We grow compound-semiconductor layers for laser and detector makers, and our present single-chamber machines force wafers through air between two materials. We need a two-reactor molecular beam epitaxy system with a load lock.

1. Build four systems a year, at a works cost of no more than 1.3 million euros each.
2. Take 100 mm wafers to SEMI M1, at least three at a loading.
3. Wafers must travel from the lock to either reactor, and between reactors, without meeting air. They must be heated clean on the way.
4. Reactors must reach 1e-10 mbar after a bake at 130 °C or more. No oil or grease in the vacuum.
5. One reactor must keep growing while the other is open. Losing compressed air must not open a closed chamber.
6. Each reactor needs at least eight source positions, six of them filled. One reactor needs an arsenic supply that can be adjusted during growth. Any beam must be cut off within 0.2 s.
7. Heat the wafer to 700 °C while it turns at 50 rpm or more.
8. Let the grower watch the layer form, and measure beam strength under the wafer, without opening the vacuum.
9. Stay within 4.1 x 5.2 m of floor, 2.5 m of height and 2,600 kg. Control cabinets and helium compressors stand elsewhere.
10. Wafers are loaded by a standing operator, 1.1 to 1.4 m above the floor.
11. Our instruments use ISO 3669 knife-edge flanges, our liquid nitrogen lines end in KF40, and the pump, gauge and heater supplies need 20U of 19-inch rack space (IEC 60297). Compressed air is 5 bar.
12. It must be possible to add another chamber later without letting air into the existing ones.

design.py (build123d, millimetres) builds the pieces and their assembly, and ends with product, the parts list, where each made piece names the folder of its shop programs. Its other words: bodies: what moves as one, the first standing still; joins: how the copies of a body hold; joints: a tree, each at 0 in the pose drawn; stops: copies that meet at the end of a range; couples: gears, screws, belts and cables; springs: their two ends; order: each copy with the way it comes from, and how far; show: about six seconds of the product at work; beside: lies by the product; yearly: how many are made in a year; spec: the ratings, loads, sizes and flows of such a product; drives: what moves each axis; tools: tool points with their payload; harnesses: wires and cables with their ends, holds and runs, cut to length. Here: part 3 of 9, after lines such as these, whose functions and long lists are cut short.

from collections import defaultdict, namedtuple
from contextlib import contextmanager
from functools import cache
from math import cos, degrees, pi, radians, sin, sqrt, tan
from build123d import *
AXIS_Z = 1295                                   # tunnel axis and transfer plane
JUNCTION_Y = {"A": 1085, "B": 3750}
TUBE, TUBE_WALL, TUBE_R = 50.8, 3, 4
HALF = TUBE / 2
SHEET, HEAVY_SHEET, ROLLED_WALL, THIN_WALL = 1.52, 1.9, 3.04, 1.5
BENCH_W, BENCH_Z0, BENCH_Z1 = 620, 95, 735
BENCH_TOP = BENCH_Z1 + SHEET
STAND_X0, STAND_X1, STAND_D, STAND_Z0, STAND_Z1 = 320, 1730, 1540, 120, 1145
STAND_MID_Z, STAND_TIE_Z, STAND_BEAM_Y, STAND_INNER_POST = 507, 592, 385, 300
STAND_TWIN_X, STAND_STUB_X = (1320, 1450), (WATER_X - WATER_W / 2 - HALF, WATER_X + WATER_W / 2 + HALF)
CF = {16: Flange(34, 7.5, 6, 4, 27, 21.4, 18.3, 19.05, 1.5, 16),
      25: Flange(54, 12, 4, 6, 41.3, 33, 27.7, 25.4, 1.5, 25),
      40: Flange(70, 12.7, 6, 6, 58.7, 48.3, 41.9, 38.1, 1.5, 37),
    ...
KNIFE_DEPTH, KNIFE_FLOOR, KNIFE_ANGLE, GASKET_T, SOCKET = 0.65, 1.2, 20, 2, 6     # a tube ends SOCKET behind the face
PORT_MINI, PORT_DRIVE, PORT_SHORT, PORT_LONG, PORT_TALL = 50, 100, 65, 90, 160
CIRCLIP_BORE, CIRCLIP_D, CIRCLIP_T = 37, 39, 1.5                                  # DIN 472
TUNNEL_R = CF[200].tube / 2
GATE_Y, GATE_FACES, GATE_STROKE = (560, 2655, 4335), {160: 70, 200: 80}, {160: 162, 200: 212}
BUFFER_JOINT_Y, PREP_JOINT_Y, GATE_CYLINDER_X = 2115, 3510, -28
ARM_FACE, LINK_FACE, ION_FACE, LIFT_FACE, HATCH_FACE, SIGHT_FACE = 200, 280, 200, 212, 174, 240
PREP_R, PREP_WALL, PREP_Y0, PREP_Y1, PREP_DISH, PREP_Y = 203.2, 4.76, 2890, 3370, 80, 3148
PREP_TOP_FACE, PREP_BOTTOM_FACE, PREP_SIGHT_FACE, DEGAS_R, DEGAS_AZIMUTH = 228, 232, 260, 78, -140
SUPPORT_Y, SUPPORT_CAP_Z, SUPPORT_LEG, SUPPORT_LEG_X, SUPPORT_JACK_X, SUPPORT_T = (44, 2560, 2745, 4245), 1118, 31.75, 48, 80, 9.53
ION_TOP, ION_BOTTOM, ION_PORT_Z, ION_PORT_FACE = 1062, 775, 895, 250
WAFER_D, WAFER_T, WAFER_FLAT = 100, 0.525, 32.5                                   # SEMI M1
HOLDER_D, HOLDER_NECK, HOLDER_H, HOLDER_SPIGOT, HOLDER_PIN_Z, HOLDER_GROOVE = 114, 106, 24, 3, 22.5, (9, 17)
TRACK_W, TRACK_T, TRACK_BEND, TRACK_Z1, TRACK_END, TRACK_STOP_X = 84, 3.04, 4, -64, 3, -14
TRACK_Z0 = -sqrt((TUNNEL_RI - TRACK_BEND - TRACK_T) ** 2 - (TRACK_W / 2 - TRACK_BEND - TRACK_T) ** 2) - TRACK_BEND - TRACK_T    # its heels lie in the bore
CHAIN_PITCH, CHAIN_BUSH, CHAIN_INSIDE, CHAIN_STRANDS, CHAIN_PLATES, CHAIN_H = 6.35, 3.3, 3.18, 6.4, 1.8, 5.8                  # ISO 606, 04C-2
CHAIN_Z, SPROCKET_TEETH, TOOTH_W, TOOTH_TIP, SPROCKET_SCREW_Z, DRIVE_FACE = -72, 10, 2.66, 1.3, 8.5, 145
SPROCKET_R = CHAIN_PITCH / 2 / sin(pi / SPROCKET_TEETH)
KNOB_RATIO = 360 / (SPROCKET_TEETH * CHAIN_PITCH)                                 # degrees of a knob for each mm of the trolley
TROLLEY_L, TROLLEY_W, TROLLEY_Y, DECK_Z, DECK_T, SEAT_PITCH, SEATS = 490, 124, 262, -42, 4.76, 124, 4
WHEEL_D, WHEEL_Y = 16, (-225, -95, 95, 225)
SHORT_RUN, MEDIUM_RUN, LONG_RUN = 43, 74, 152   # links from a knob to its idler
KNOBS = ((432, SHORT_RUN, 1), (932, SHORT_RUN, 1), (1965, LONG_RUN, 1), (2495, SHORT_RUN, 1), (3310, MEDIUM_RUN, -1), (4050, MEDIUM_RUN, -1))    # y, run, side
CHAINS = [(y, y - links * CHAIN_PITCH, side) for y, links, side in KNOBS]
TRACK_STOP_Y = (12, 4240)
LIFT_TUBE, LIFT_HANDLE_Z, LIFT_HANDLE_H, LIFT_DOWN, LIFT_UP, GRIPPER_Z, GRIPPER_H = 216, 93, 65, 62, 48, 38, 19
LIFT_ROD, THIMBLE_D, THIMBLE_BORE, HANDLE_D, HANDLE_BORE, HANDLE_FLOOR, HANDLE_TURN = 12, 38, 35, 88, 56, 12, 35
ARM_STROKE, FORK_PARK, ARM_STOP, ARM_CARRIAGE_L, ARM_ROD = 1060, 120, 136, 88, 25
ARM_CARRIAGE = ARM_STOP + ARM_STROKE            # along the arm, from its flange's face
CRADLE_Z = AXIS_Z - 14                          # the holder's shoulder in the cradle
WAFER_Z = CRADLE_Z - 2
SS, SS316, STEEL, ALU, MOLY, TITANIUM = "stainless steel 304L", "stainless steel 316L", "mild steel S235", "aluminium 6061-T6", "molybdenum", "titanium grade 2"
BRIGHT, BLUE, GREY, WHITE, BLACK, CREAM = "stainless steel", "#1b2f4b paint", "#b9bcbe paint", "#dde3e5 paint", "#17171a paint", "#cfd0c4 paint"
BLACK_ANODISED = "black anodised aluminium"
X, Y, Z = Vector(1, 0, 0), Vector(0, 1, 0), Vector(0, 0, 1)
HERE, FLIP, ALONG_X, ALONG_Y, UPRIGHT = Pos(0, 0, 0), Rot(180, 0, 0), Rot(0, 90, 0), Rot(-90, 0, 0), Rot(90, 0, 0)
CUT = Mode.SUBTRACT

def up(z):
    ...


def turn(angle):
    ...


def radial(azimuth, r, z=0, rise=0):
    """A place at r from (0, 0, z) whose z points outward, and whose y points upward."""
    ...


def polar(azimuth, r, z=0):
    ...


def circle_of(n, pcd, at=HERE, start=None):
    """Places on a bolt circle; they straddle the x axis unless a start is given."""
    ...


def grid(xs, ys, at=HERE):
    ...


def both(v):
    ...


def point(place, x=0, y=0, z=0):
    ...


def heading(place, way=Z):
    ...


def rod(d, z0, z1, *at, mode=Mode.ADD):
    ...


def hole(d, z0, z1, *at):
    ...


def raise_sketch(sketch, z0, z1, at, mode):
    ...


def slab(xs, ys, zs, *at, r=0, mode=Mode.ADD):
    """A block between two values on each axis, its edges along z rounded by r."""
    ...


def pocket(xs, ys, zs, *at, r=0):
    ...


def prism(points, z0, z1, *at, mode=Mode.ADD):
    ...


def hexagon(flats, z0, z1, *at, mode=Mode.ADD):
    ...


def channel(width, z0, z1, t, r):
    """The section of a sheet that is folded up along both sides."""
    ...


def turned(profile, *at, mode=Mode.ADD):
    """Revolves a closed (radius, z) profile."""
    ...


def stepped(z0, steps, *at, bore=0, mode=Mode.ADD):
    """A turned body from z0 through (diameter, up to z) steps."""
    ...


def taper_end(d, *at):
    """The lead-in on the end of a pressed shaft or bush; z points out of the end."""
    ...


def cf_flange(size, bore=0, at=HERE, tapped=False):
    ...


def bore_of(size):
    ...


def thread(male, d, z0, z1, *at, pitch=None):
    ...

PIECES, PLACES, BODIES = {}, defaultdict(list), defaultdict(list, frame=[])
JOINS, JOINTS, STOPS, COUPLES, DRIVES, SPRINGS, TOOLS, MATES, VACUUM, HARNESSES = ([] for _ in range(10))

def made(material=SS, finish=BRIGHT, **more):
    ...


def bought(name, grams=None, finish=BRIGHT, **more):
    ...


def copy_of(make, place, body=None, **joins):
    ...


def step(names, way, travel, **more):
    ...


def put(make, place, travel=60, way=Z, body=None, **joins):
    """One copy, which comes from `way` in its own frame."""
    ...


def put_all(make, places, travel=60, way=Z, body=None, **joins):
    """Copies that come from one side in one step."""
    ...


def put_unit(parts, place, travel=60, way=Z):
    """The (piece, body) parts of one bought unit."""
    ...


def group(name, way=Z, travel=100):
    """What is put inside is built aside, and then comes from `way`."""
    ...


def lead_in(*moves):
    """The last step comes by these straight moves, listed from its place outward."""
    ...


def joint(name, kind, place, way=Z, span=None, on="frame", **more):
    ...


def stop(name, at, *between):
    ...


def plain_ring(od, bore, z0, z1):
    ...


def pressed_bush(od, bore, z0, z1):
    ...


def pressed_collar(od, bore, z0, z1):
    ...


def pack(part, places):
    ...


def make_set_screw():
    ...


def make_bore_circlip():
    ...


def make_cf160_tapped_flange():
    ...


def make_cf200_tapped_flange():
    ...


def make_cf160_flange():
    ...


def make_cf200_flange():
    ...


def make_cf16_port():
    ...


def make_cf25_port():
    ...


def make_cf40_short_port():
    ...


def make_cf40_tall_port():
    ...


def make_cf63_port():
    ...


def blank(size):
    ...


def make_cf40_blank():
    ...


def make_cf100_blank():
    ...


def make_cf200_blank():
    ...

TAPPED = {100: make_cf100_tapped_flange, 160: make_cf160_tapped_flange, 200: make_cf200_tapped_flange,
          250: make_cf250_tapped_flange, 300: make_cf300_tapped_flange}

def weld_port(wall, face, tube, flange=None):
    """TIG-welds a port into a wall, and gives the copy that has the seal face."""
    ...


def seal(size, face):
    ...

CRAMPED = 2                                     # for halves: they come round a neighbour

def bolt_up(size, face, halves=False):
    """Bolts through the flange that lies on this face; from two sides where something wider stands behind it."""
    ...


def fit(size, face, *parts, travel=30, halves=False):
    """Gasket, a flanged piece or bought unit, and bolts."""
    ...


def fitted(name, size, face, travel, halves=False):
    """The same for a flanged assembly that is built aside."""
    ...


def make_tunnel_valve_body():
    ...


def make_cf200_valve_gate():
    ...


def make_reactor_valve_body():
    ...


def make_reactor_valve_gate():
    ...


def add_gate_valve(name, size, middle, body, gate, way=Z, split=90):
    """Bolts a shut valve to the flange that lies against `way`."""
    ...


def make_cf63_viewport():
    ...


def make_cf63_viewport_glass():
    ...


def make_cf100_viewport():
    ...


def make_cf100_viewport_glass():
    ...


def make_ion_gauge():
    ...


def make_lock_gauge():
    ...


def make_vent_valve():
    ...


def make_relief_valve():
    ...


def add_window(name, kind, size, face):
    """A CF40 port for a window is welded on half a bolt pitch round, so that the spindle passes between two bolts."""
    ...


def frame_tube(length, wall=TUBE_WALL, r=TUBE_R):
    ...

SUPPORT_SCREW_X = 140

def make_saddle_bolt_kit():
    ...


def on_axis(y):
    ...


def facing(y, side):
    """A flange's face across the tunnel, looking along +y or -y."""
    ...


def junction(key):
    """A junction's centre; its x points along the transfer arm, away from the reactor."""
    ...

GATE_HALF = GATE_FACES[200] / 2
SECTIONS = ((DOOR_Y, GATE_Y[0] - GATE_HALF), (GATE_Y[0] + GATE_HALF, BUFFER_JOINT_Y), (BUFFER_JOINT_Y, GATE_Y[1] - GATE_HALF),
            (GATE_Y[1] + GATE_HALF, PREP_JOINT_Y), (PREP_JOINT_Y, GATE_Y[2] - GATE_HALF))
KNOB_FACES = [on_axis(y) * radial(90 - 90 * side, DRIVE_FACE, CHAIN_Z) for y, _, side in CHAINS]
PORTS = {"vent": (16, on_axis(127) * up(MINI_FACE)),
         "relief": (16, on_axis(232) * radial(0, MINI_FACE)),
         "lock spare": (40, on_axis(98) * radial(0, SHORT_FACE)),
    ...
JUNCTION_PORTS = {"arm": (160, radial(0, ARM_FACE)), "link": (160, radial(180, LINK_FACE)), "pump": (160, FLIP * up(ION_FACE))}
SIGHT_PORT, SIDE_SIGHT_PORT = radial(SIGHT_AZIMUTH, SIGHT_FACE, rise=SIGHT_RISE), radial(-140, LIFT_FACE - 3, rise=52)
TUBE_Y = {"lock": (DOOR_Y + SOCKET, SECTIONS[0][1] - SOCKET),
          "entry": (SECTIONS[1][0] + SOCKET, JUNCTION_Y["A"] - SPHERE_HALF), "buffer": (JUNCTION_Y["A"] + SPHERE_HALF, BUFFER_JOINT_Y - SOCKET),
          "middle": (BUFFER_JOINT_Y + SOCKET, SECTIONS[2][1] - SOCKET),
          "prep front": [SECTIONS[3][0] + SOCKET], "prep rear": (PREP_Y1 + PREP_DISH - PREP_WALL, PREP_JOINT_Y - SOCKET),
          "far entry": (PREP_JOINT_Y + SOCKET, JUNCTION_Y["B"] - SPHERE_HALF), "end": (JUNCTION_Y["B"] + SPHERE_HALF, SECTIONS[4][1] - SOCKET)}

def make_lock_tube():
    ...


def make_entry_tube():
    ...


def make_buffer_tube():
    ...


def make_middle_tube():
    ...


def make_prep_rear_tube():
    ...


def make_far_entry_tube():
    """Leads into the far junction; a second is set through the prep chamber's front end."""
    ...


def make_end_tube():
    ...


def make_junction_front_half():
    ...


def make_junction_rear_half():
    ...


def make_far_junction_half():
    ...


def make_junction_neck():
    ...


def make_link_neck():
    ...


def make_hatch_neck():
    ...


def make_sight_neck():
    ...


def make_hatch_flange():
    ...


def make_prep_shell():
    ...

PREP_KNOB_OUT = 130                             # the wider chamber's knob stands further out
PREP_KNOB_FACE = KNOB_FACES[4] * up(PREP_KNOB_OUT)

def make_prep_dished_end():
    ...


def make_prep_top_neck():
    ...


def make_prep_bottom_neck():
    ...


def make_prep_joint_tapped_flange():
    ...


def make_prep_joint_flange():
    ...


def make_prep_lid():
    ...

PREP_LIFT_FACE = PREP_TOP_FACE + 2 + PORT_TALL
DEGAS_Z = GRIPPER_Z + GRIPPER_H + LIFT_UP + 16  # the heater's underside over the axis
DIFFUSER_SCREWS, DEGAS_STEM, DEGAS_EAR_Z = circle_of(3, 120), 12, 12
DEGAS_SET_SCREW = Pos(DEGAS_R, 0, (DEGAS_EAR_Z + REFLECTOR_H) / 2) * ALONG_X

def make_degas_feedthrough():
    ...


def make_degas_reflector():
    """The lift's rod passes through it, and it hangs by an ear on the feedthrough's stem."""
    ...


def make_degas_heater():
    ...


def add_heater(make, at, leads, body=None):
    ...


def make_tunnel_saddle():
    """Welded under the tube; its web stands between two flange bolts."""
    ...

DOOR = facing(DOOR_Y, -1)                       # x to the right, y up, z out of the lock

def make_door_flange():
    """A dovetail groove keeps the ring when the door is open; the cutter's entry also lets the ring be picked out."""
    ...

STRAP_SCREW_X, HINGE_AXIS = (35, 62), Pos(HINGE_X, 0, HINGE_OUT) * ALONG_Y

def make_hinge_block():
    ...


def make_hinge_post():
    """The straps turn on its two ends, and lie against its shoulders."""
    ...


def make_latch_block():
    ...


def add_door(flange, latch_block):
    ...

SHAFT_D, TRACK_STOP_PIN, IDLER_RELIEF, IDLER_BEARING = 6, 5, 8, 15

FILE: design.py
def track_holes(section):
    """The holes for the knobs' shafts, the idlers' axles and the end stop, each with z out of the channel."""
    y0, y1 = SECTIONS[section]
    runs = [run for run in CHAINS if y0 < run[0] < y1]
    return [[Pos(TRACK_W / 2, run[k] - y0, CHAIN_Z) * ALONG_X for run in runs] for k in (0, 1)] + [[Pos(TRACK_STOP_X, y - y0, TRACK_Z0) * FLIP for y in TRACK_STOP_Y if y0 < y < y1]]


def track(section, rim=TRACK_Z1):
    """A channel along y; the trolley's wheels run on its two rims."""
    y0, y1 = SECTIONS[section]
    with BuildPart() as p:
        prism(channel(TRACK_W, TRACK_Z0, rim, TRACK_T, TRACK_BEND), y0 - y1 + TRACK_END, -TRACK_END, UPRIGHT)
        for d, places in zip((SHAFT_D + 0.2, SHAFT_D, TRACK_STOP_PIN), track_holes(section)):
            if places:
                hole(d, -TRACK_W, 0, *places)
    return p.part


@made()
def make_lock_track():
    return track(0)


@made()
def make_buffer_track():
    return track(1)


@made()
def make_middle_track():
    return track(2)


@made()
def make_prep_track():
    return track(3)


@made()
def make_end_track():
    return track(4)


@made()
def make_track_stop():
    with BuildPart() as p:
        stepped(TRACK_Z0, [(TRACK_STOP_PIN - 0.05, TRACK_Z0 + TRACK_T), (10, DECK_Z)])
    return p.part


def tooth_gaps(z0, z1, *at):
    """Seats for a chain's bushes, each opening toward its x."""
    seat, flank, reach = CHAIN_BUSH / 2 + 0.08, radians(28), 4
    apex = -seat / sin(flank)
    prism([(apex, 0, seat), (reach, -(reach - apex) * tan(flank)), (reach, (reach - apex) * tan(flank))], z0, z1, *at, mode=CUT)


CHAIN_GUIDE_W, CHAIN_GUIDE_L, CHAIN_GUIDE_PITCH = 50.8, 230, 270


@made()
def make_chain_guide():
    """Stands over a chain's lower run and carries the upper one under the trolley's comb."""
    half, height = CHAIN_GUIDE_W / 2, CHAIN_GUIDE_Z - TRACK_Z0 - TRACK_T
    with BuildPart() as p:
        slab(both(half), (0, height), both(CHAIN_GUIDE_L / 2))
        pocket(both(half - THIN_WALL), (THIN_WALL, height), both(CHAIN_GUIDE_L / 2))
    return p.part


@made(SS316)
def make_chain_sprocket():
    with BuildPart() as p:
        stepped(-TOOTH_W / 2, [(2 * (SPROCKET_R + TOOTH_TIP), TOOTH_W / 2), (14, 14)], bore=SHAFT_D)
        tooth_gaps(*both(TOOTH_W / 2), *circle_of(SPROCKET_TEETH, 2 * SPROCKET_R))
        hole(4, 0, SPROCKET_R, up(SPROCKET_SCREW_Z) * ALONG_Y)
    return p.part


@made("bronze CuAl10", "bronze")
def make_chain_idler():
    """The chain's bushes ride on its ridge."""
    inside = TRACK_W / 2 - TRACK_T - 0.3
    with BuildPart() as p:
        stepped(-inside, [(12, CHAIN_STRANDS - TOOTH_W / 2), (2 * SPROCKET_R - CHAIN_BUSH, CHAIN_STRANDS + TOOTH_W / 2), (12, inside)], bore=SHAFT_D + 0.2)
        hole(IDLER_RELIEF, IDLER_BEARING, inside, HERE, FLIP)
    return p.part


@made(SS316)
def make_idler_axle():
    return plain_ring(SHAFT_D + 0.03, 0, -TRACK_W / 2, TRACK_W / 2)


def chain(links):
    """The sprocket runs in one strand, and the trolley's comb in the other."""
    span, half = links * CHAIN_PITCH, CHAIN_INSIDE / 2
    run = [Pos(n * CHAIN_PITCH - span / 2, -SPROCKET_R, 0) for n in range(links)] + circle_of(SPROCKET_TEETH, 2 * SPROCKET_R, Pos(span / 2, 0, 0), -90)[:SPROCKET_TEETH // 2]
    with BuildSketch() as band:
        SlotCenterToCenter(span, 2 * SPROCKET_R + CHAIN_H)
        SlotCenterToCenter(span, 2 * SPROCKET_R - CHAIN_H, mode=CUT)
    with BuildPart() as p:
        for z0, z1 in ((-half - CHAIN_PLATES, -half), (half, CHAIN_STRANDS - half), (CHAIN_STRANDS + half, CHAIN_STRANDS + half + CHAIN_PLATES)):
            raise_sketch(band.sketch, z0, z1, [HERE], Mode.ADD)
        rod(CHAIN_BUSH, -half, CHAIN_STRANDS + half, *run, *[turn(180) * at for at in run])
    return p.part


def chain_loop(run):
    links = 2 * run + SPROCKET_TEETH
    return bought(f"stainless duplex bush chain 04C-2, dry, endless, {links} links", round(0.95 * links))


@chain_loop(SHORT_RUN)
def make_short_chain():
    return chain(SHORT_RUN)


@chain_loop(MEDIUM_RUN)
def make_medium_chain():
    return chain(MEDIUM_RUN)


@chain_loop(LONG_RUN)
def make_long_chain():
    return chain(LONG_RUN)


CHAIN_DRIVE = "CF25 magnetic rotary feedthrough with hand knob and friction brake, shaft to length"


def knob_case():
    with BuildPart() as p:
        cf_flange(25, 6.1, FLIP)
        stepped(CF[25].t, [(28, 40), (52, 54), (42, 68), (60, 84)], bore=6.1)
    return p.part


def knob_wheel(reach):
    with BuildPart() as p:
        rod(SHAFT_D, -reach - TRACK_W / 2, 84.2)
        turned([(0, 84.2), (36, 84.2, 3), (36, 108, 4), (24, 108), (24, 105), (20, 105), (20, 113), (0, 113)])
    return p.part


@bought(CHAIN_DRIVE, 650)
def make_chain_drive_case():
    return knob_case()


@bought(CHAIN_DRIVE, 220, BLACK)
def make_chain_drive_knob():
    return knob_wheel(DRIVE_FACE)


@bought(CHAIN_DRIVE, 220, BLACK)
def make_prep_chain_drive_knob():
    return knob_wheel(DRIVE_FACE + PREP_KNOB_OUT)


TRACKS = (make_lock_track, make_buffer_track, make_middle_track, make_prep_track, make_end_track)
CHAIN_LOOPS = [{SHORT_RUN: make_short_chain, MEDIUM_RUN: make_medium_chain, LONG_RUN: make_long_chain}[run] for _, run, _ in KNOBS]


def add_track(section, *tubes):
    """The track slides in with its chains on; each knob's shaft then goes through its sprocket."""
    y0, y1 = SECTIONS[section]
    runs, wheels = [k for k, c in enumerate(CHAINS) if y0 < c[0] < y1], {}
    with group(f"track {section + 1}", Y, y1 - y0 + 10):
        rail = put(TRACKS[section], on_axis(y0), weld=tubes)                              # tacked at both mouths
        for y in TRACK_STOP_Y:
            if y0 < y < y1:
                put(make_track_stop, on_axis(y) * Pos(TRACK_STOP_X, 0, 0), weld=rail)
        for k in runs:
            knob, idler, side = CHAINS[k]
            across = radial(90 - 90 * side, 0, CHAIN_Z)
            spindle = on_axis(idler) * across
            idle = put(make_chain_idler, spindle, 30, Y, f"idler {k + 1}")
            wheels[k] = put(make_chain_sprocket, KNOB_FACES[k] * up(CHAIN_STRANDS - DRIVE_FACE), 30, Y, f"knob {k + 1}")
            guides = int((knob - idler) / CHAIN_GUIDE_PITCH)
            put_all(make_chain_guide, [on_axis(idler + (knob - idler) * (n + 0.5) / guides) * up(CHAIN_GUIDE_Z) * ALONG_Y for n in range(guides)], way=-Y, weld=rail)
            loop = copy_of(CHAIN_LOOPS[k], on_axis((knob + idler) / 2) * across)
            step([loop], Z, 0, in_place="threaded")
            put(make_idler_axle, spindle, 90, press=rail)
            joint(f"idler {k + 1}", "hinge", spindle, -Z * side)
            COUPLES.append({"follows": f"idler {k + 1}", "drive": f"knob {k + 1}", "between": [idle, wheels[k]], "belt": loop})
    for k in runs:
        name, wide = f"knob {k + 1}", section == 3
        case, knob = make_chain_drive_case, make_prep_chain_drive_knob if wide else make_chain_drive_knob
        parts = fit(25, PREP_KNOB_FACE if wide else KNOB_FACES[k], case, (knob, name), travel=330 if wide else 200, halves=CRAMPED if k == 1 else True)
        put(make_set_screw, KNOB_FACES[k] * up(CHAIN_STRANDS + SPROCKET_SCREW_Z - DRIVE_FACE) * ALONG_Y * up(SHAFT_D / 2 + 5), 15, body=name)
        joint(name, "hinge", KNOB_FACES[k], -Z * CHAINS[k][2], holds_by=parts[:2])


WHEEL_X, WHEEL_Z, TROLLEY_RIB = (TRACK_W - TRACK_T) / 2, TRACK_Z1 + WHEEL_D / 2, 36
WHEELS = [Pos(0, y, 0) * radial(0, WHEEL_X, WHEEL_Z) for y in WHEEL_Y]
SEAT_Y = [(k - (SEATS - 1) / 2) * SEAT_PITCH for k in range(SEATS)]
CHAIN_TOP, DECK_UNDER, SIDE_T, SIDE_H, TAB_L, TAB_Y = CHAIN_Z + SPROCKET_R, DECK_Z - DECK_T, 7.94, 14.287, 7, (-SEAT_PITCH, 0, SEAT_PITCH)
CHAIN_GUIDE_Z = CHAIN_TOP - CHAIN_H / 2 - 0.2
COMB_HALF, COMB_NOSE, COMB_BEVEL = TROLLEY_L / 2 - 5, 0.6, 12
SPIGOT_LEAD_IN, CRADLE_LEAD_IN, BAYONET_LIP = 1.2, 2.4, 2


@made()
def make_trolley_deck():
    with BuildPart() as p:
        slab(both(TROLLEY_W / 2), both(TROLLEY_L / 2), (DECK_UNDER, DECK_Z), r=8)
        hole(HOLDER_NECK + 0.8, DECK_UNDER, DECK_Z, *grid([0], SEAT_Y))
        hole(TAB_L + 0.7, DECK_UNDER, DECK_Z, *grid([0], TAB_Y))                           # the comb's tabs are plug-welded here
    return p.part


@made()
def make_trolley_side():
    with BuildPart() as p:
        slab((TROLLEY_RIB - SIDE_T, TROLLEY_RIB), both(TROLLEY_L / 2 - 5), (DECK_UNDER - SIDE_H, DECK_UNDER))
        hole(4, -14, 0, *WHEELS)
    return p.part


def comb_blank():
    first, gaps = (KNOBS[0][0] - TROLLEY_Y) % CHAIN_PITCH, int(COMB_HALF / CHAIN_PITCH) + 2
    with BuildPart() as p:
        slab(both(COMB_HALF), (CHAIN_TOP - TOOTH_TIP, DECK_UNDER), both(TOOTH_W / 2))
        slab(both(TAB_L / 2), (DECK_UNDER, DECK_Z - 1), both(TOOTH_W / 2), *grid(TAB_Y, [0]))
        tooth_gaps(*both(TOOTH_W / 2), *[Pos(first + n * CHAIN_PITCH, CHAIN_TOP, 0) * turn(-90) for n in range(-gaps, gaps)])
    return p.part


@made()
def make_trolley_comb():
    """A rack that lies in the chains' upper runs and spans the gaps between them; its bevelled noses find the next chain. x along the tunnel, y up."""
    wedge = [(COMB_HALF, COMB_NOSE / 2), (COMB_HALF, TOOTH_W), (COMB_HALF - (TOOTH_W - COMB_NOSE / 2) / tan(radians(COMB_BEVEL)), TOOTH_W)]
    with BuildPart() as p:
        add(comb_blank())
        prism(wedge, *both(TUNNEL_R), *[nose * face * UPRIGHT for nose in (HERE, turn(180)) for face in (HERE, FLIP)], mode=CUT)
    return p.part


@bought(f"pack of {len(WHEELS)} grooved track rollers 16 on studs M4, dry hybrid bearings", 48, threads=thread(True, 4, TROLLEY_RIB - WHEEL_X, -12, *WHEELS))
def make_trolley_wheel_kit():
    """The sloping flanks find the next track's rims behind a gate."""
    r, seat = WHEEL_D / 2, TROLLEY_RIB - WHEEL_X
    flank = [(r, TRACK_T / 2 + 0.35), (r + 1, 3.3), (r + 1, 3.5)]
    with BuildPart() as wheel:
        turned([(0, -12), (2, -12), (2, seat), (4, seat), (4, -3.5), *[(x, -z) for x, z in reversed(flank)], *flank, (0, 3.5)])
    return pack(wheel.part, WHEELS)


@made(MOLY)
def make_wafer_holder():
    """The wafer lies face down on the lip; the fork takes the groove, and the lift the three pins."""
    with BuildPart() as p:
        stepped(-HOLDER_SPIGOT, [(HOLDER_NECK, 0), (HOLDER_D, HOLDER_GROOVE[0]), (HOLDER_NECK, HOLDER_GROOVE[1]), (HOLDER_D, HOLDER_H)], bore=WAFER_D - 6)
        chamfer(p.edges().group_by(Axis.Z)[0].sort_by(SortBy.RADIUS)[-1], SPIGOT_LEAD_IN)
        hole(WAFER_D + 1, WAFER_Z - CRADLE_Z, HOLDER_H)                                   # wafer pocket 100
        slab((-2, 4), both(1.5), both(1.5), *circle_of(3, HOLDER_D, up(HOLDER_PIN_Z), 0))
    return p.part


@made(MOLY)
def make_holder_ring():
    return plain_ring(WAFER_D + 0.8, WAFER_D - 6, 0, 3)


@bought("GaAs wafer 100", 22, "#4a4d57 paint", prop=True)
def make_wafer():
    with BuildPart() as p:
        rod(WAFER_D, 0, WAFER_T)
        pocket((sqrt(WAFER_D ** 2 - WAFER_FLAT ** 2) / 2, WAFER_D), both(WAFER_D), (0, WAFER_T))
    return p.part


def add_holder(place, body, seat, travel=30):
    with group(f"holder {len(PLACES['Wafer holder']) + 1}", Z, travel):
        holder = put(make_wafer_holder, place, body=body, rests=seat)
        wafer = put(make_wafer, place * up(WAFER_Z - CRADLE_Z), 35, body=body, rests=holder)
        put(make_holder_ring, place * up(WAFER_Z - CRADLE_Z + WAFER_T), 35, body=body, rests=wafer)
    return holder


def add_trolley():
    at, travel = on_axis(TROLLEY_Y), TRACK_STOP_Y[1] - 5 - TROLLEY_L / 2 - TROLLEY_Y
    with group("trolley", Y, TROLLEY_L + 30):
        deck = put(make_trolley_deck, at, body="trolley")
        comb = put(make_trolley_comb, at * radial(0, 0), 30, -Y, "trolley", weld=deck)
        put_all(make_trolley_side, [at, at * turn(180)], 30, -Z, "trolley", weld=deck)
        for side in (at, at * turn(180)):
            put(make_trolley_wheel_kit, side, 30, X, "trolley")
        holders = [add_holder(at * Pos(0, y, DECK_Z), "trolley", deck) for y in SEAT_Y[1:]]      # two more are in the reactors, and one seat stays free for the exchange
    joint("trolley", "slide", at * up(TRACK_Z1), Y, [0, travel], lifts_off=True, after={"lock gate": GATE_STROKE[200], "prep gate": GATE_STROKE[200]})
    stop("trolley", 0, deck, "Track stop-1")
    stop("trolley", travel, deck, "Track stop-2")
    for n, loop in enumerate(CHAIN_LOOPS, 1):
        COUPLES.append({"follows": f"knob {n}", "drive": "trolley", "ratio": KNOB_RATIO, "between": [f"Chain sprocket-{n}", comb], "belt": f"{loop.title}-{CHAIN_LOOPS[:n].count(loop)}"})
    TOOLS.append({"on": deck, "at": point(at, z=DECK_Z), "payload_kg": 2})
    MATES.append([holders[0], "wafer pocket 100"])


# ---------------------------------------------------------------- pick-up lifts
FLUTE_PCD, LIFT_FLUTE, STAGE_FLUTE = 39, 14, 10
THIMBLE_DEPTH, ARMATURE_Z, VENT_D, HANDLE_WINDOW = LIFT_TUBE - 4, (14, 62), 4, (both(15), (14, LIFT_HANDLE_H - 10))


@made()
def make_lift_guide():
    """A thimble, shut at the top, through whose wall the handle's magnets hold the rod."""
    with BuildPart() as p:
        cf_flange(40, THIMBLE_BORE, FLIP)
        stepped(CF[40].t, [(44, LIFT_HANDLE_Z - LIFT_DOWN), (THIMBLE_D, LIFT_TUBE)])
        hole(THIMBLE_BORE, 0, THIMBLE_DEPTH)
    return p.part


@made()
def make_lift_stop_ring():
    return pressed_collar(44, THIMBLE_D - 0.08, LIFT_HANDLE_Z + LIFT_HANDLE_H + LIFT_UP, LIFT_TUBE)


@made(ALU, BLACK_ANODISED)
def make_lift_handle():
    inside, outside = THIMBLE_D / 2 + 0.1, HANDLE_D / 2
    with BuildPart() as p:
        turned([(inside, 0), (outside, 0, 3), (outside, LIFT_HANDLE_H, 3), (HANDLE_BORE / 2, LIFT_HANDLE_H), (HANDLE_BORE / 2, HANDLE_FLOOR), (inside, HANDLE_FLOOR)], turn(45))
        pocket(*HANDLE_WINDOW, (HANDLE_BORE / 2 - 5, outside), *[radial(90 * k, 0) for k in range(4)], r=5)
        hole(5, 0, outside, radial(90, 0, HANDLE_FLOOR / 2))
    return p.part


@bought("SmCo ring magnet 50 x 38.2 x 53, four poles, in a steel return sleeve 56", 560, material="magnet SmCo")
def make_lift_outer_magnet():
    """Holds 90 N and 1.8 N m; rod, gripper and holder weigh 19 N."""
    return plain_ring(HANDLE_BORE - 0.1, THIMBLE_D + 0.2, HANDLE_FLOOR, LIFT_HANDLE_H)


@bought("knurled thumb screw M5 x 28 with brass tip", 9, threads=thread(True, 5, 0, 28))
def make_thumb_screw():
    with BuildPart() as p:
        stepped(0, [(5, 28), (14, 35)])
    return p.part


@made("stainless steel 430")
def make_lift_armature():
    """Four poles of magnetic steel."""
    with BuildPart() as p:
        stepped(ARMATURE_Z[0], [(THIMBLE_BORE - 0.2, ARMATURE_Z[1])], bore=LIFT_ROD - 0.03)
        hole(LIFT_FLUTE, *ARMATURE_Z, *circle_of(4, FLUTE_PCD))
    return p.part


@made("PEEK", "#b9a57e plastic")
def make_lift_bush():
    """Its collar is shut in between the two flanges, inside the gasket."""
    with BuildPart() as p:
        stepped(0.3 - KNIFE_FLOOR, [(CF[40].gasket - 0.3, KNIFE_FLOOR), (THIMBLE_BORE + 0.08, 28)], bore=LIFT_ROD + 0.2)
        taper_end(THIMBLE_BORE + 0.08, up(28))
        hole(VENT_D, -KNIFE_FLOOR, 28, *circle_of(3, 24))
    return p.part


HATCH_LIFT_FACE = HATCH_FACE - 10 + PORT_SHORT


def lift_rod(face):
    return plain_ring(LIFT_ROD, 0, GRIPPER_Z + GRIPPER_H - 4 - face, LIFT_HANDLE_Z + ARMATURE_Z[1])


@made(SS316)
def make_junction_lift_rod():
    return lift_rod(LIFT_FACE)


@made(SS316)
def make_prep_lift_rod():
    return lift_rod(PREP_LIFT_FACE)


BAYONET, BAYONET_TURN, GRIPPER_WINDOW, GRIPPER_SCREW = (-16, 3.5), 12, 36, up(GRIPPER_H + 6) * ALONG_Y


@made(MOLY)
def make_lift_gripper():
    """A cup with three bayonet slots for the holder's pins; its rim stays over the fork when that takes the weight."""
    roof, (far, mouth) = 2 * (DECK_Z + HOLDER_PIN_Z - GRIPPER_Z + LIFT_DOWN) - BAYONET_LIP, BAYONET
    with BuildPart() as p:
        stepped(0, [(HOLDER_D + 7, GRIPPER_H), (LIFT_ROD + 10, GRIPPER_H + 12)], bore=LIFT_ROD)
        hole(HOLDER_D + 1, 0, GRIPPER_H - 4)
        chamfer(p.edges().group_by(Axis.Z)[0].sort_by(SortBy.RADIUS)[0], SPIGOT_LEAD_IN)
        hole(GRIPPER_WINDOW, 0, GRIPPER_H, *circle_of(3, 68))
        prism([(mouth, -1), (mouth, roof, 1.3), (far, roof, 1.3), (far, BAYONET_LIP, 1.3), (-mouth, BAYONET_LIP), (-mouth, -1)], -4, 6,
              *[radial(120 * k, HOLDER_D / 2) for k in range(3)], mode=CUT)
        hole(4, 0, LIFT_ROD, GRIPPER_SCREW)
    return p.part


def add_lift(name, face, make_rod, drop=0):
    """Takes a holder off the trolley with a twist, and raises it over the fork. Under a higher flange the rod is pressed in less deep, by `drop`."""
    with fitted(name, 40, face, face.position.Z - AXIS_Z):
        lift_rod_copy = put(make_rod, face * up(-drop), body=name)
        core = put(make_lift_armature, face * up(LIFT_HANDLE_Z), body=name, press=lift_rod_copy)
        guide = put(make_lift_guide, face, 170)
        put(make_lift_bush, face, face.position.Z - AXIS_Z, -Z, press=guide)
    with group(name + " handle", Z, 130):
        handle = put(make_lift_handle, face * up(LIFT_HANDLE_Z) * turn(HANDLE_TURN), body=name)
        put(make_lift_outer_magnet, face * up(LIFT_HANDLE_Z), body=name, glue=handle, magnet=core)      # through the wall; it slips when overloaded
    lock = put(make_thumb_screw, face * radial(90 + HANDLE_TURN, THIMBLE_D / 2, LIFT_HANDLE_Z + HANDLE_FLOOR / 2), 30, body=name)
    ring = put(make_lift_stop_ring, face, 20, press=guide)
    cup = on_axis(face.position.Y) * up(GRIPPER_Z)
    step([copy_of(make_lift_gripper, cup, name)], Z, 0, path=[[0, 0, -40], [0, -700, 0]])
    put(make_set_screw, cup * up(GRIPPER_H + 6) * ALONG_Y * up(LIFT_ROD / 2 + 5), 10, body=name)
    joint(name, "turn-slide", face * up(LIFT_HANDLE_Z), Z, {"slide": [-LIFT_DOWN, LIFT_UP], "turn": [-180, 180]}, holds_by=[lock, guide])
    stop(name + ".slide", -LIFT_DOWN, handle, guide)
    stop(name + ".slide", LIFT_UP, f"Lift outer magnet-{len(PLACES['Lift outer magnet'])}", ring)


# ---------------------------------------------------------------- transfer arms; z runs outward from the flange's face, y up
ARM_TUBE, ARM_WALL, ARM_NOSE = 50.8, THIN_WALL, 112
ARM_END = ARM_CARRIAGE + ARM_CARRIAGE_L
FORK_AT, FORK_T, ARM_ROD_END, ARM_ROD_BORE = FORK_PARK - ARM_FACE, 3.42, -4, 22.4
NOSE_W, NOSE_BORE, ARM_SPARE_Y, SLEEVE_W, SLEEVE_R, ARM_PLAY = 63.5, CIRCLIP_BORE, -58, 66, 10, 0.15
ARM_BUSH_END, ARM_CAP_Z, ARM_CAP_T, FRONT_SCREW_Z, REAR_SCREW_Z = CF[160].t + 58, ARM_END + 32, 12.7, 12, 38
ARM_GROOVE = (ARM_BUSH_END + 0.3, ARM_BUSH_END + CIRCLIP_T + 0.4)
REAR_STOP_L, HOME_Z, HOME_DEPTH, MARKER_D = 48, 90, 10, 22.5
HOME_SWITCH = up(HOME_Z) * ALONG_X * up(NOSE_W / 2)


@made()
def make_arm_flange():
    with BuildPart() as p:
        cf_flange(160, 30, FLIP)
        hole(CF[16].tube, 0, CF[160].t, Pos(0, ARM_SPARE_Y, 0))
    return p.part


@made()
def make_arm_nose():
    """Holds the rod's front bush."""
    with BuildPart() as p:
        slab(both(NOSE_W / 2), both(NOSE_W / 2), (CF[160].t, ARM_NOSE), r=TUBE_R)
        hole(NOSE_BORE, CF[160].t, ARM_NOSE)
        hole(CIRCLIP_D, *ARM_GROOVE)
        hole(8, -HOME_DEPTH, 0, HOME_SWITCH)
    return p.part


@made("PEEK", "#b9a57e plastic")
def make_arm_bush():
    return pressed_bush(NOSE_BORE + 0.08, ARM_ROD + 0.25, CF[160].t, ARM_BUSH_END)


@made()
def make_arm_tube():
    with BuildPart() as p:
        slab(both(ARM_TUBE / 2), both(ARM_TUBE / 2), (ARM_NOSE, ARM_CAP_Z), r=3)
        pocket(both(ARM_TUBE / 2 - ARM_WALL), both(ARM_TUBE / 2 - ARM_WALL), (ARM_NOSE, ARM_CAP_Z), r=3 - ARM_WALL)
    return p.part


@made()
def make_arm_end_cap():
    """Thick, so that the rear stop's screw bears on solid metal."""
    with BuildPart() as p:
        slab(both(ARM_TUBE / 2), both(ARM_TUBE / 2), (0, ARM_CAP_T), r=3)
    return p.part


def arm_collar(half, below, length, screw_z):
    slab(both(half), (-below, half), (0, length), r=5)
    pocket(both(ARM_TUBE / 2 + ARM_PLAY), both(ARM_TUBE / 2 + ARM_PLAY), (0, length), r=8)
    hole(13.2, 0, length, *grid(both(20.2), both(20.2)))                                   # corner reliefs
    hole(4, 0, below, up(screw_z) * ALONG_X)


@made(ALU, BLACK_ANODISED)
def make_arm_front_stop():
    with BuildPart() as p:
        arm_collar(34, 34, ARM_STOP - ARM_NOSE, FRONT_SCREW_Z)
    return p.part


@made(ALU, "aluminium")
def make_arm_rear_stop():
    with BuildPart() as p:
        arm_collar(36, 44, REAR_STOP_L, REAR_SCREW_Z)
    return p.part


ARM_STOP_SCREWS = [up(z) * ALONG_X * up(ARM_TUBE / 2 + 5) for z in (ARM_NOSE + FRONT_SCREW_Z, ARM_END + REAR_SCREW_Z)]


@bought("reed switch M8, 24 V 0.5 A, opens at the magnet", 12, threads=thread(True, 8, -7, 0))
def make_arm_home_switch():
    with BuildPart() as p:
        rod(8, -7, 14)
        hexagon(11, 0, 6)
    return p.part


@bought("SmCo ring magnet 22.5 x 10 x 8 in a stainless can", 20)
def make_arm_marker_magnet():
    """Lies under the switch only while the arm is home."""
    return plain_ring(MARKER_D + 0.04, 10, HOME_Z - 4, HOME_Z + 4)


@made(ALU, BLACK_ANODISED)
def make_arm_carriage():
    with BuildPart() as p:
        slab(both(42), (-48, 38), (0, ARM_CARRIAGE_L), r=5)
        pocket(both(SLEEVE_W / 2 + 0.1), both(SLEEVE_W / 2 + 0.1), (0, ARM_CARRIAGE_L), r=SLEEVE_R)
    return p.part


@bought("SmCo magnet sleeve 66 square with PTFE liner", 1100, BLACK, material="magnet SmCo")
def make_arm_outer_magnet():
    with BuildPart() as p:
        slab(both(SLEEVE_W / 2), both(SLEEVE_W / 2), (0, ARM_CARRIAGE_L), r=SLEEVE_R)
        pocket(both(ARM_TUBE / 2 + ARM_PLAY), both(ARM_TUBE / 2 + ARM_PLAY), (0, ARM_CARRIAGE_L), r=3)
    return p.part


@bought("canned magnet follower 47.5 square on dry rollers", 950, material="stainless steel 430")
def make_arm_inner_magnet():
    half = ARM_TUBE / 2 - ARM_WALL - ARM_PLAY
    with BuildPart() as p:
        slab(both(half), both(half), (0, ARM_CARRIAGE_L), r=8)
        hole(ARM_ROD - 0.04, 0, ARM_CARRIAGE_L - 8)
        hole(ARM_ROD_BORE, 0, ARM_CARRIAGE_L)
    return p.part


@made(SS316)
def make_arm_rod():
    with BuildPart() as p:
        stepped(ARM_ROD_END, [(ARM_ROD, ARM_END - 8)], bore=ARM_ROD_BORE)
        hole(MARKER_D, ARM_ROD_END, HOME_Z + 6)
    return p.part


@made(SS316)
def make_arm_fork():
    """Its tines enter the holder's groove, and its tang is welded into the rod."""
    throat, half, shoulder, tang = HOLDER_NECK / 2 + 0.5, 62, FORK_AT - ARM_ROD_END, ARM_ROD_BORE / 2 - 0.2
    side = [(half, 30, 3), (half, -45, 10), (ARM_ROD / 2 + 3, shoulder), (tang, shoulder), (tang, shoulder - 20, 2)]
    with BuildPart() as p:
        prism(side + [(-x, *rest) for x, *rest in reversed(side)], *both(FORK_T / 2))
        hole(2 * throat, *both(FORK_T))
        prism([(-throat, 0), (throat, 0), (throat, 18), (throat + 3, 30), (-throat - 3, 30), (-throat, 18)], *both(FORK_T), mode=CUT)
    return p.part


@made()
def make_cf16_blank():
    return blank(16)


def add_arm(key):
    """At full reach the fork sags 4 mm, and 7 under a holder: the stage waits at its lower stop, and rises until it has taken the holder's weight."""
    name, face = f"arm {key}", junction(key) * JUNCTION_PORTS["arm"][1]
    with fitted(name, 160, face, 130):
        flange = put(make_arm_flange, face)
        nose = put(make_arm_nose, face, weld=flange)
        spare = face * Pos(0, ARM_SPARE_Y, PORT_MINI + 2)
        put(make_cf16_port, spare, weld=flange)
        tube = put(make_arm_tube, face, weld=nose)
        put(make_arm_bush, face, ARM_CAP_Z, press=nose)
        put(make_bore_circlip, face * up(ARM_GROOVE[1]), ARM_CAP_Z, snap=nose)
        with group(name + " rod", heading(face, -Z), ARM_END + 60):
            arm_rod = put(make_arm_rod, face, body=name)
            put(make_arm_marker_magnet, face, 70, -Z, name, press=arm_rod)
            fork = put(make_arm_fork, face * up(FORK_AT) * ALONG_Y, 40, Y, name, weld=arm_rod)
        core = put(make_arm_inner_magnet, face * up(ARM_CARRIAGE), 140, body=name, press=arm_rod)
        put(make_arm_end_cap, face * up(ARM_CAP_Z), weld=tube)                            # with the rod run forward, away from the heat
        front = put(make_arm_front_stop, face * up(ARM_NOSE), ARM_END)
        with group(name + " carriage", heading(face), 150):
            carriage = put(make_arm_carriage, face * up(ARM_CARRIAGE), body=name)
            sleeve = put(make_arm_outer_magnet, face * up(ARM_CARRIAGE), 100, body=name, glue=carriage, magnet=core)     # through the wall; it slips when overloaded
        rear = put(make_arm_rear_stop, face * up(ARM_END))
        put_all(make_set_screw, [face * screw for screw in ARM_STOP_SCREWS], 15)
        put(make_arm_home_switch, face * HOME_SWITCH, 20)
        fit(16, spare, make_cf16_blank)
    joint(name, "slide", face * up(ARM_CARRIAGE), -Z, [0, ARM_STROKE], after={f"gate {key}": GATE_STROKE[160]})
    stop(name, 0, sleeve, rear)
    stop(name, ARM_STROKE, sleeve, front)
    TOOLS.append({"on": fork, "at": point(face, z=FORK_AT), "payload_kg": 0.5})


# ---------------------------------------------------------------- tunnel pumps, bought
ION_PUMP = "ion pump 300 l/s, 7 kV, CF160 with side port"
ION_FLANGE_Z = AXIS_Z - ION_FACE
ION_SIDE = radial(-90, ION_PORT_FACE, ION_PORT_Z)

@bought(ION_PUMP, 24000, threads=thread(False, 8, 0, -CF[160].t, *[at for face in (up(ION_FLANGE_Z), ION_SIDE) for at in circle_of(CF[160].n, CF[160].pcd, face)]))
def make_ion_pump_body():
    with BuildPart() as p:
        slab(both(85), both(112), (ION_BOTTOM, ION_TOP - 20), r=10)
        rod(CF[160].tube, ION_TOP - 20, ION_FLANGE_Z - CF[160].t)
        stepped(100 - ION_PORT_FACE, [(CF[160].tube, -100), (172, -72), (CF[160].tube, -CF[160].t)], ION_SIDE)      # with a bake-out band
        for face in (up(ION_FLANGE_Z), ION_SIDE):
            cf_flange(160, bore_of(160), face, tapped=True)
            hole(bore_of(160), -200, -1, face)
        pocket(both(76), both(102), (ION_BOTTOM + 10, ION_TOP - 30))
        for y in both(85):
            slab(both(205), (y - 15, y + 15), (ION_BOTTOM - 8, ION_BOTTOM))
        stepped(BENCH_TOP, [(30, BENCH_TOP + 8), (16, ION_BOTTOM - 8)], *grid(both(185), both(85)))
        rod(24, 0, 60, radial(90, 110, 980))                                              # high-voltage feedthrough
    return p.part


@bought(ION_PUMP, 40000, "#1d1a1c paint")
def make_ion_pump_magnet():
    """Two magnet packs, and the yoke that joins them over the side port."""
    with BuildPart() as p:
        slab((85, 215), both(118), (ION_BOTTOM, ION_TOP), HERE, turn(180), r=12)
        chamfer(p.edges().group_by(Axis.Z)[-1], 4)
        slab(both(100), (-118, -112), (ION_PORT_Z + 80, ION_TOP - 22))
    return p.part


@bought("CF40 titanium sublimation cartridge, three filaments 50 A, with plug", 1100, "#8b8668 paint")
def make_sublimation_cartridge():
    with BuildPart() as p:
        cf_flange(40, at=FLIP)
        stepped(CF[40].t, [(34, 42), (45, 62), (40, 112), (28, 135)])
        stepped(-200, [(28, -194), (6, KNIFE_FLOOR)])
        rod(2, -194, KNIFE_FLOOR, *circle_of(3, 22))
    return p.part


@bought("turbomolecular pump 70 l/s, CF63, 24 V 110 W", 3800)
def make_lock_turbo_pump():
    with BuildPart() as p:
        cf_flange(63, 60, FLIP)
        stepped(CF[63].t, [(72, 62), (96, 110)])
        slab(both(46), both(46), (110, 165), r=10)
        hole(60, 0, 50)
        stepped(40, [(20, 70), (30, 73)], up(135) * Rot(0, -90, 0))                       # KF16 foreline
    return p.part


def add_ion_pump(key):
    """Hangs under the junction and stands on the bench."""
    at = Pos(0, JUNCTION_Y[key], 0) * turn(0 if key == "A" else 180)
    seal(160, at * up(ION_FLANGE_Z) * FLIP)
    put_unit([(make_ion_pump_body, None), (make_ion_pump_magnet, None)], at, 30, -Z)
    bolt_up(160, at * up(ION_FLANGE_Z) * turn(90), halves=True)
    with fitted(f"sublimator {key}", 160, at * ION_SIDE, 30):
        flange = put(make_hatch_flange, at * ION_SIDE)
        put(make_cf40_short_port, at * ION_SIDE * up(PORT_SHORT + 2), weld=flange)
    fit(40, at * ION_SIDE * up(PORT_SHORT + 2), make_sublimation_cartridge, travel=210)


# ---------------------------------------------------------------- the tunnel, section by section
def tube_at(make, name, way=Y, **joins):
    VACUUM.append(put(make, on_axis(TUBE_Y[name][0]), 60, way, **joins))
    return VACUUM[-1]


def weld_junction(key, halves, near, far):
    """The sphere with its two tubes, and the ports for arm, reactor and pump."""
    at, middle = junction(key), on_axis(JUNCTION_Y[key])
    sphere = [put(halves[0], middle)]
    sphere.append(put(halves[1], middle * turn(180), way=-Y, weld=sphere[0]))
    VACUUM.extend(sphere)
    tubes = tube_at(*near, -Y, weld=sphere[0]), tube_at(*far, weld=sphere[1])
    for port, tube, flange in (("arm", make_junction_neck, make_cf160_tapped_flange), ("link", make_link_neck, make_cf160_flange),
                               ("pump", make_junction_neck, make_cf160_flange)):
        weld_port(sphere, at * JUNCTION_PORTS[port][1], tube, flange)
    return sphere, *tubes


def face_of(port):
    return PORTS[port][1]


def add_load_lock():
    tube = tube_at(make_lock_tube, "lock")
    flange = put(make_door_flange, DOOR, weld=tube)
    put(make_cf200_flange, facing(SECTIONS[0][1], 1), weld=tube)
    put(make_hinge_post, DOOR * HINGE_AXIS, 220, weld=put(make_hinge_block, DOOR, way=X, weld=flange))
    latch_block = put(make_latch_block, DOOR, way=-X, weld=flange)
    put(make_tunnel_saddle, on_axis(SUPPORT_Y[0]), way=-Z, weld=tube)
    for port, make in (("vent", make_cf16_port), ("relief", make_cf16_port), ("lock spare", make_cf40_short_port)):
        spare = weld_port(tube, face_of(port), make)
    for port in ("lock gauge", "lock pump"):
        pump = weld_port(tube, face_of(port), make_cf63_port)
    weld_port(tube, KNOB_FACES[0], make_cf25_port)
    add_track(0, tube)
    add_trolley()
    add_door(flange, latch_block)
    fit(*PORTS["vent"], make_vent_valve, halves=CRAMPED)
    fit(*PORTS["relief"], make_relief_valve)
    fit(*PORTS["lock spare"], make_cf40_blank)
    fit(*PORTS["lock gauge"], make_lock_gauge)
    fit(*PORTS["lock pump"], make_lock_turbo_pump, halves=True)
    MATES.extend([[spare, "CF40 flange", point(face_of("lock spare")), heading(face_of("lock spare"))],
                  [pump, "CF63 flange", point(face_of("lock pump")), heading(face_of("lock pump"))]])


def add_near_junction():
    at = junction("A")
    sphere, near, far = weld_junction("A", (make_junction_front_half, make_junction_rear_half), (make_entry_tube, "entry"), (make_buffer_tube, "buffer"))
    put(make_cf200_flange, facing(SECTIONS[1][0], -1), weld=near)
    put(make_cf200_tapped_flange, facing(BUFFER_JOINT_Y, 1), weld=far)
    weld_port(sphere, at * up(LIFT_FACE), make_cf40_short_port)
    weld_port(sphere[0], at * SIGHT_PORT, make_sight_neck, TAPPED[100])
    weld_port(sphere[0], at * SIDE_SIGHT_PORT, make_cf63_port)
    for tube, port, knob in ((near, "buffer spare", 1), (far, "buffer gauge", 2)):
        weld_port(tube, face_of(port), make_cf40_short_port)
        weld_port(tube, KNOB_FACES[knob], make_cf25_port)
    add_track(1, near, far)
    add_lift("lift A", at * up(LIFT_FACE), make_junction_lift_rod)
    fit(100, at * SIGHT_PORT, make_cf100_viewport, make_cf100_viewport_glass)
    fit(63, at * SIDE_SIGHT_PORT, make_cf63_viewport, make_cf63_viewport_glass)
    fit(*PORTS["buffer spare"], make_cf40_blank)
    fit(*PORTS["buffer gauge"], make_ion_gauge)
    add_ion_pump("A")


def add_middle_section():
    tube = tube_at(make_middle_tube, "middle")
    put(make_cf200_flange, facing(BUFFER_JOINT_Y, -1), weld=tube)
    put(make_cf200_flange, facing(SECTIONS[2][1], 1), weld=tube)
    put(make_tunnel_saddle, on_axis(SUPPORT_Y[1]), way=-Z, weld=tube)
    weld_port(tube, KNOB_FACES[3], make_cf25_port)
    add_track(2, tube)


def add_prep_chamber():
    shell = put(make_prep_shell, on_axis(PREP_Y0))
    VACUUM.append(shell)
    near = tube_at(make_far_entry_tube, "prep front", -Y, weld=put(make_prep_dished_end, facing(PREP_Y0, -1), weld=shell))
    far = tube_at(make_prep_rear_tube, "prep rear", weld=put(make_prep_dished_end, facing(PREP_Y1, 1), weld=shell))
    put(make_cf200_flange, facing(SECTIONS[3][0], -1), weld=near)
    put(make_prep_joint_tapped_flange, facing(PREP_JOINT_Y, 1), weld=far)
    put(make_tunnel_saddle, on_axis(SUPPORT_Y[2]), way=-Z, weld=near)
    for port, tube in (("prep top", make_prep_top_neck), ("prep bottom", make_prep_bottom_neck)):
        weld_port(shell, face_of(port), tube, TAPPED[PORTS[port][0]])
    for port in ("prep gauge", "prep window"):
        weld_port(shell, face_of(port), make_cf40_short_port)
    weld_port(shell, face_of("prep sight"), make_cf63_port)
    weld_port(shell, PREP_KNOB_FACE, make_cf25_port)
    add_track(3, near, far)
    top = on_axis(PREP_Y) * up(PREP_LIFT_FACE)
    with fitted("prep lid", *PORTS["prep top"], 30, halves=True):
        lid = put(make_prep_lid, face_of("prep top"))
        put_all(make_cf40_tall_port, [top, top * polar(DEGAS_AZIMUTH, DEGAS_R)], weld=lid)
    stem, = fit(40, top * polar(DEGAS_AZIMUTH, DEGAS_R), make_degas_feedthrough, travel=280)
    heater = on_axis(PREP_Y) * up(DEGAS_Z) * turn(DEGAS_AZIMUTH)
    with group("degas heater"):
        put(make_degas_reflector, heater)
        put(make_set_screw, heater * DEGAS_SET_SCREW * up(DEGAS_STEM / 2 + 5), 10)
        add_heater(make_degas_heater, heater, stem)
    lead_in([0, 0, -DEGAS_Z], [0, -700, 0])
    add_lift("prep lift", top, make_prep_lift_rod)
    fit(*PORTS["prep bottom"], make_cf100_blank)
    fit(*PORTS["prep sight"], make_cf63_viewport, make_cf63_viewport_glass)
    fit(*PORTS["prep gauge"], make_ion_gauge)
    add_window("prep window shutter", "small window", *PORTS["prep window"])


def add_far_junction():
    at = junction("B")
    sphere, near, far = weld_junction("B", (make_far_junction_half,) * 2, (make_far_entry_tube, "far entry"), (make_end_tube, "end"))
    put(make_prep_joint_flange, facing(PREP_JOINT_Y, -1), weld=near)
    end = put(make_cf200_flange, facing(SECTIONS[4][1], 1), weld=far)
    put(make_tunnel_saddle, on_axis(SUPPORT_Y[3]), way=-Z, weld=far)
    weld_port(sphere, at * up(HATCH_FACE), make_hatch_neck, TAPPED[160])
    weld_port(far, face_of("end gauge"), make_cf40_short_port)
    weld_port(far, KNOB_FACES[5], make_cf25_port)
    add_track(4, near, far)
    top = on_axis(JUNCTION_Y["B"]) * up(HATCH_LIFT_FACE)
    with fitted("hatch", 160, at * up(HATCH_FACE), 30):
        put(make_cf40_short_port, top, weld=put(make_hatch_flange, at * up(HATCH_FACE)))
    add_lift("lift B", top, make_junction_lift_rod, HATCH_LIFT_FACE - LIFT_FACE)
    fit(*PORTS["end gauge"], make_ion_gauge)
    add_ion_pump("B")
    MATES.append([end, "CF200 flange", point(facing(SECTIONS[4][1], 1)), [0, 1, 0]])


def add_tunnel():
    """Each section is welded, cleaned and fitted out aside, bolted to the one before, and the line is lowered on its posts."""
    valve = (make_tunnel_valve_body, make_cf200_valve_gate)
    with group("tunnel", Z, 450):
        with group("load lock"):
            add_load_lock()
        add_gate_valve("lock gate", 200, facing(GATE_Y[0], -1), *valve, way=-Z, split=0)
        with fitted("near junction", 200, facing(SECTIONS[1][0], 1), 30, halves=CRAMPED):
            add_near_junction()
        with fitted("middle section", 200, facing(BUFFER_JOINT_Y, 1), 30, halves=True):
            add_middle_section()
        add_gate_valve("prep gate", 200, facing(GATE_Y[1], 1), *valve)
        with fitted("prep chamber", 200, facing(SECTIONS[3][0], 1) * turn(90), 30, halves=True):
            add_prep_chamber()
        with fitted("far junction", 250, facing(PREP_JOINT_Y, 1) * turn(90), 30, halves=True):
            add_far_junction()
        add_gate_valve("end gate", 200, facing(GATE_Y[2], 1), *valve)
        fit(200, facing(GATE_Y[2] + GATE_HALF, 1), make_cf200_blank)                      # for a later module
    put(make_saddle_bolt_kit, up(SUPPORT_CAP_Z - SUPPORT_T) * Rot(0, 180, 0))
    lead_in([0, 0, -60], [0, -60, 0], [-BENCH_W, 0, 0])
    for key in JUNCTION_Y:
        middle = on_axis(JUNCTION_Y[key]) * radial(0, (LINK_FACE + GATE_FACES[160] / 2) * (-1 if key == "A" else 1))
        add_gate_valve(f"gate {key}", 160, middle, make_reactor_valve_body, make_reactor_valve_gate, way=-Z if key == "A" else Z)
        add_arm(key)


# ---------------------------------------------------------------- reactor stands; drawn as stand A, with y = 0 under the reactor
STAND_SPAN, STAND_SIDE, STAND_CLEAR = STAND_X1 - STAND_X0 - 2 * TUBE, STAND_D - 2 * TUBE, STAND_Z1 - STAND_Z0 - 2 * TUBE
STAND_START = TUBE - STAND_X1                   # where the rails along x begin
WATER_H = STAND_MID_Z - HALF - STAND_Z0 - TUBE
STAND_LONG_TIE = -STAND_START - STAND_TWIN_X[1] - HALF
SHELF_D, REAR_SHELF_D = WATER_H + TUBE, STAND_LONG_TIE + TUBE                      # their arms are sawn like the stub posts and the long tie
WATER_Z, WATER_SCREW_Y, BOX_SCREW_X = STAND_Z0 + TUBE + WATER_H / 2, 125, SUPPORT_SCREW_X


@made(STEEL, BLUE)
def make_stand_corner_post():
    return frame_tube(STAND_Z1 - STAND_Z0)


@made(STEEL, BLUE)
def make_stand_rail():
    return frame_tube(STAND_SPAN)


@made(STEEL, BLUE)
def make_stand_side_rail():
    return frame_tube(STAND_SIDE)


@made(STEEL, BLUE)
def make_stand_post():
    return frame_tube(STAND_CLEAR)


@made(STEEL, BLUE)
def make_stand_stub_post():
    return frame_tube(WATER_H)
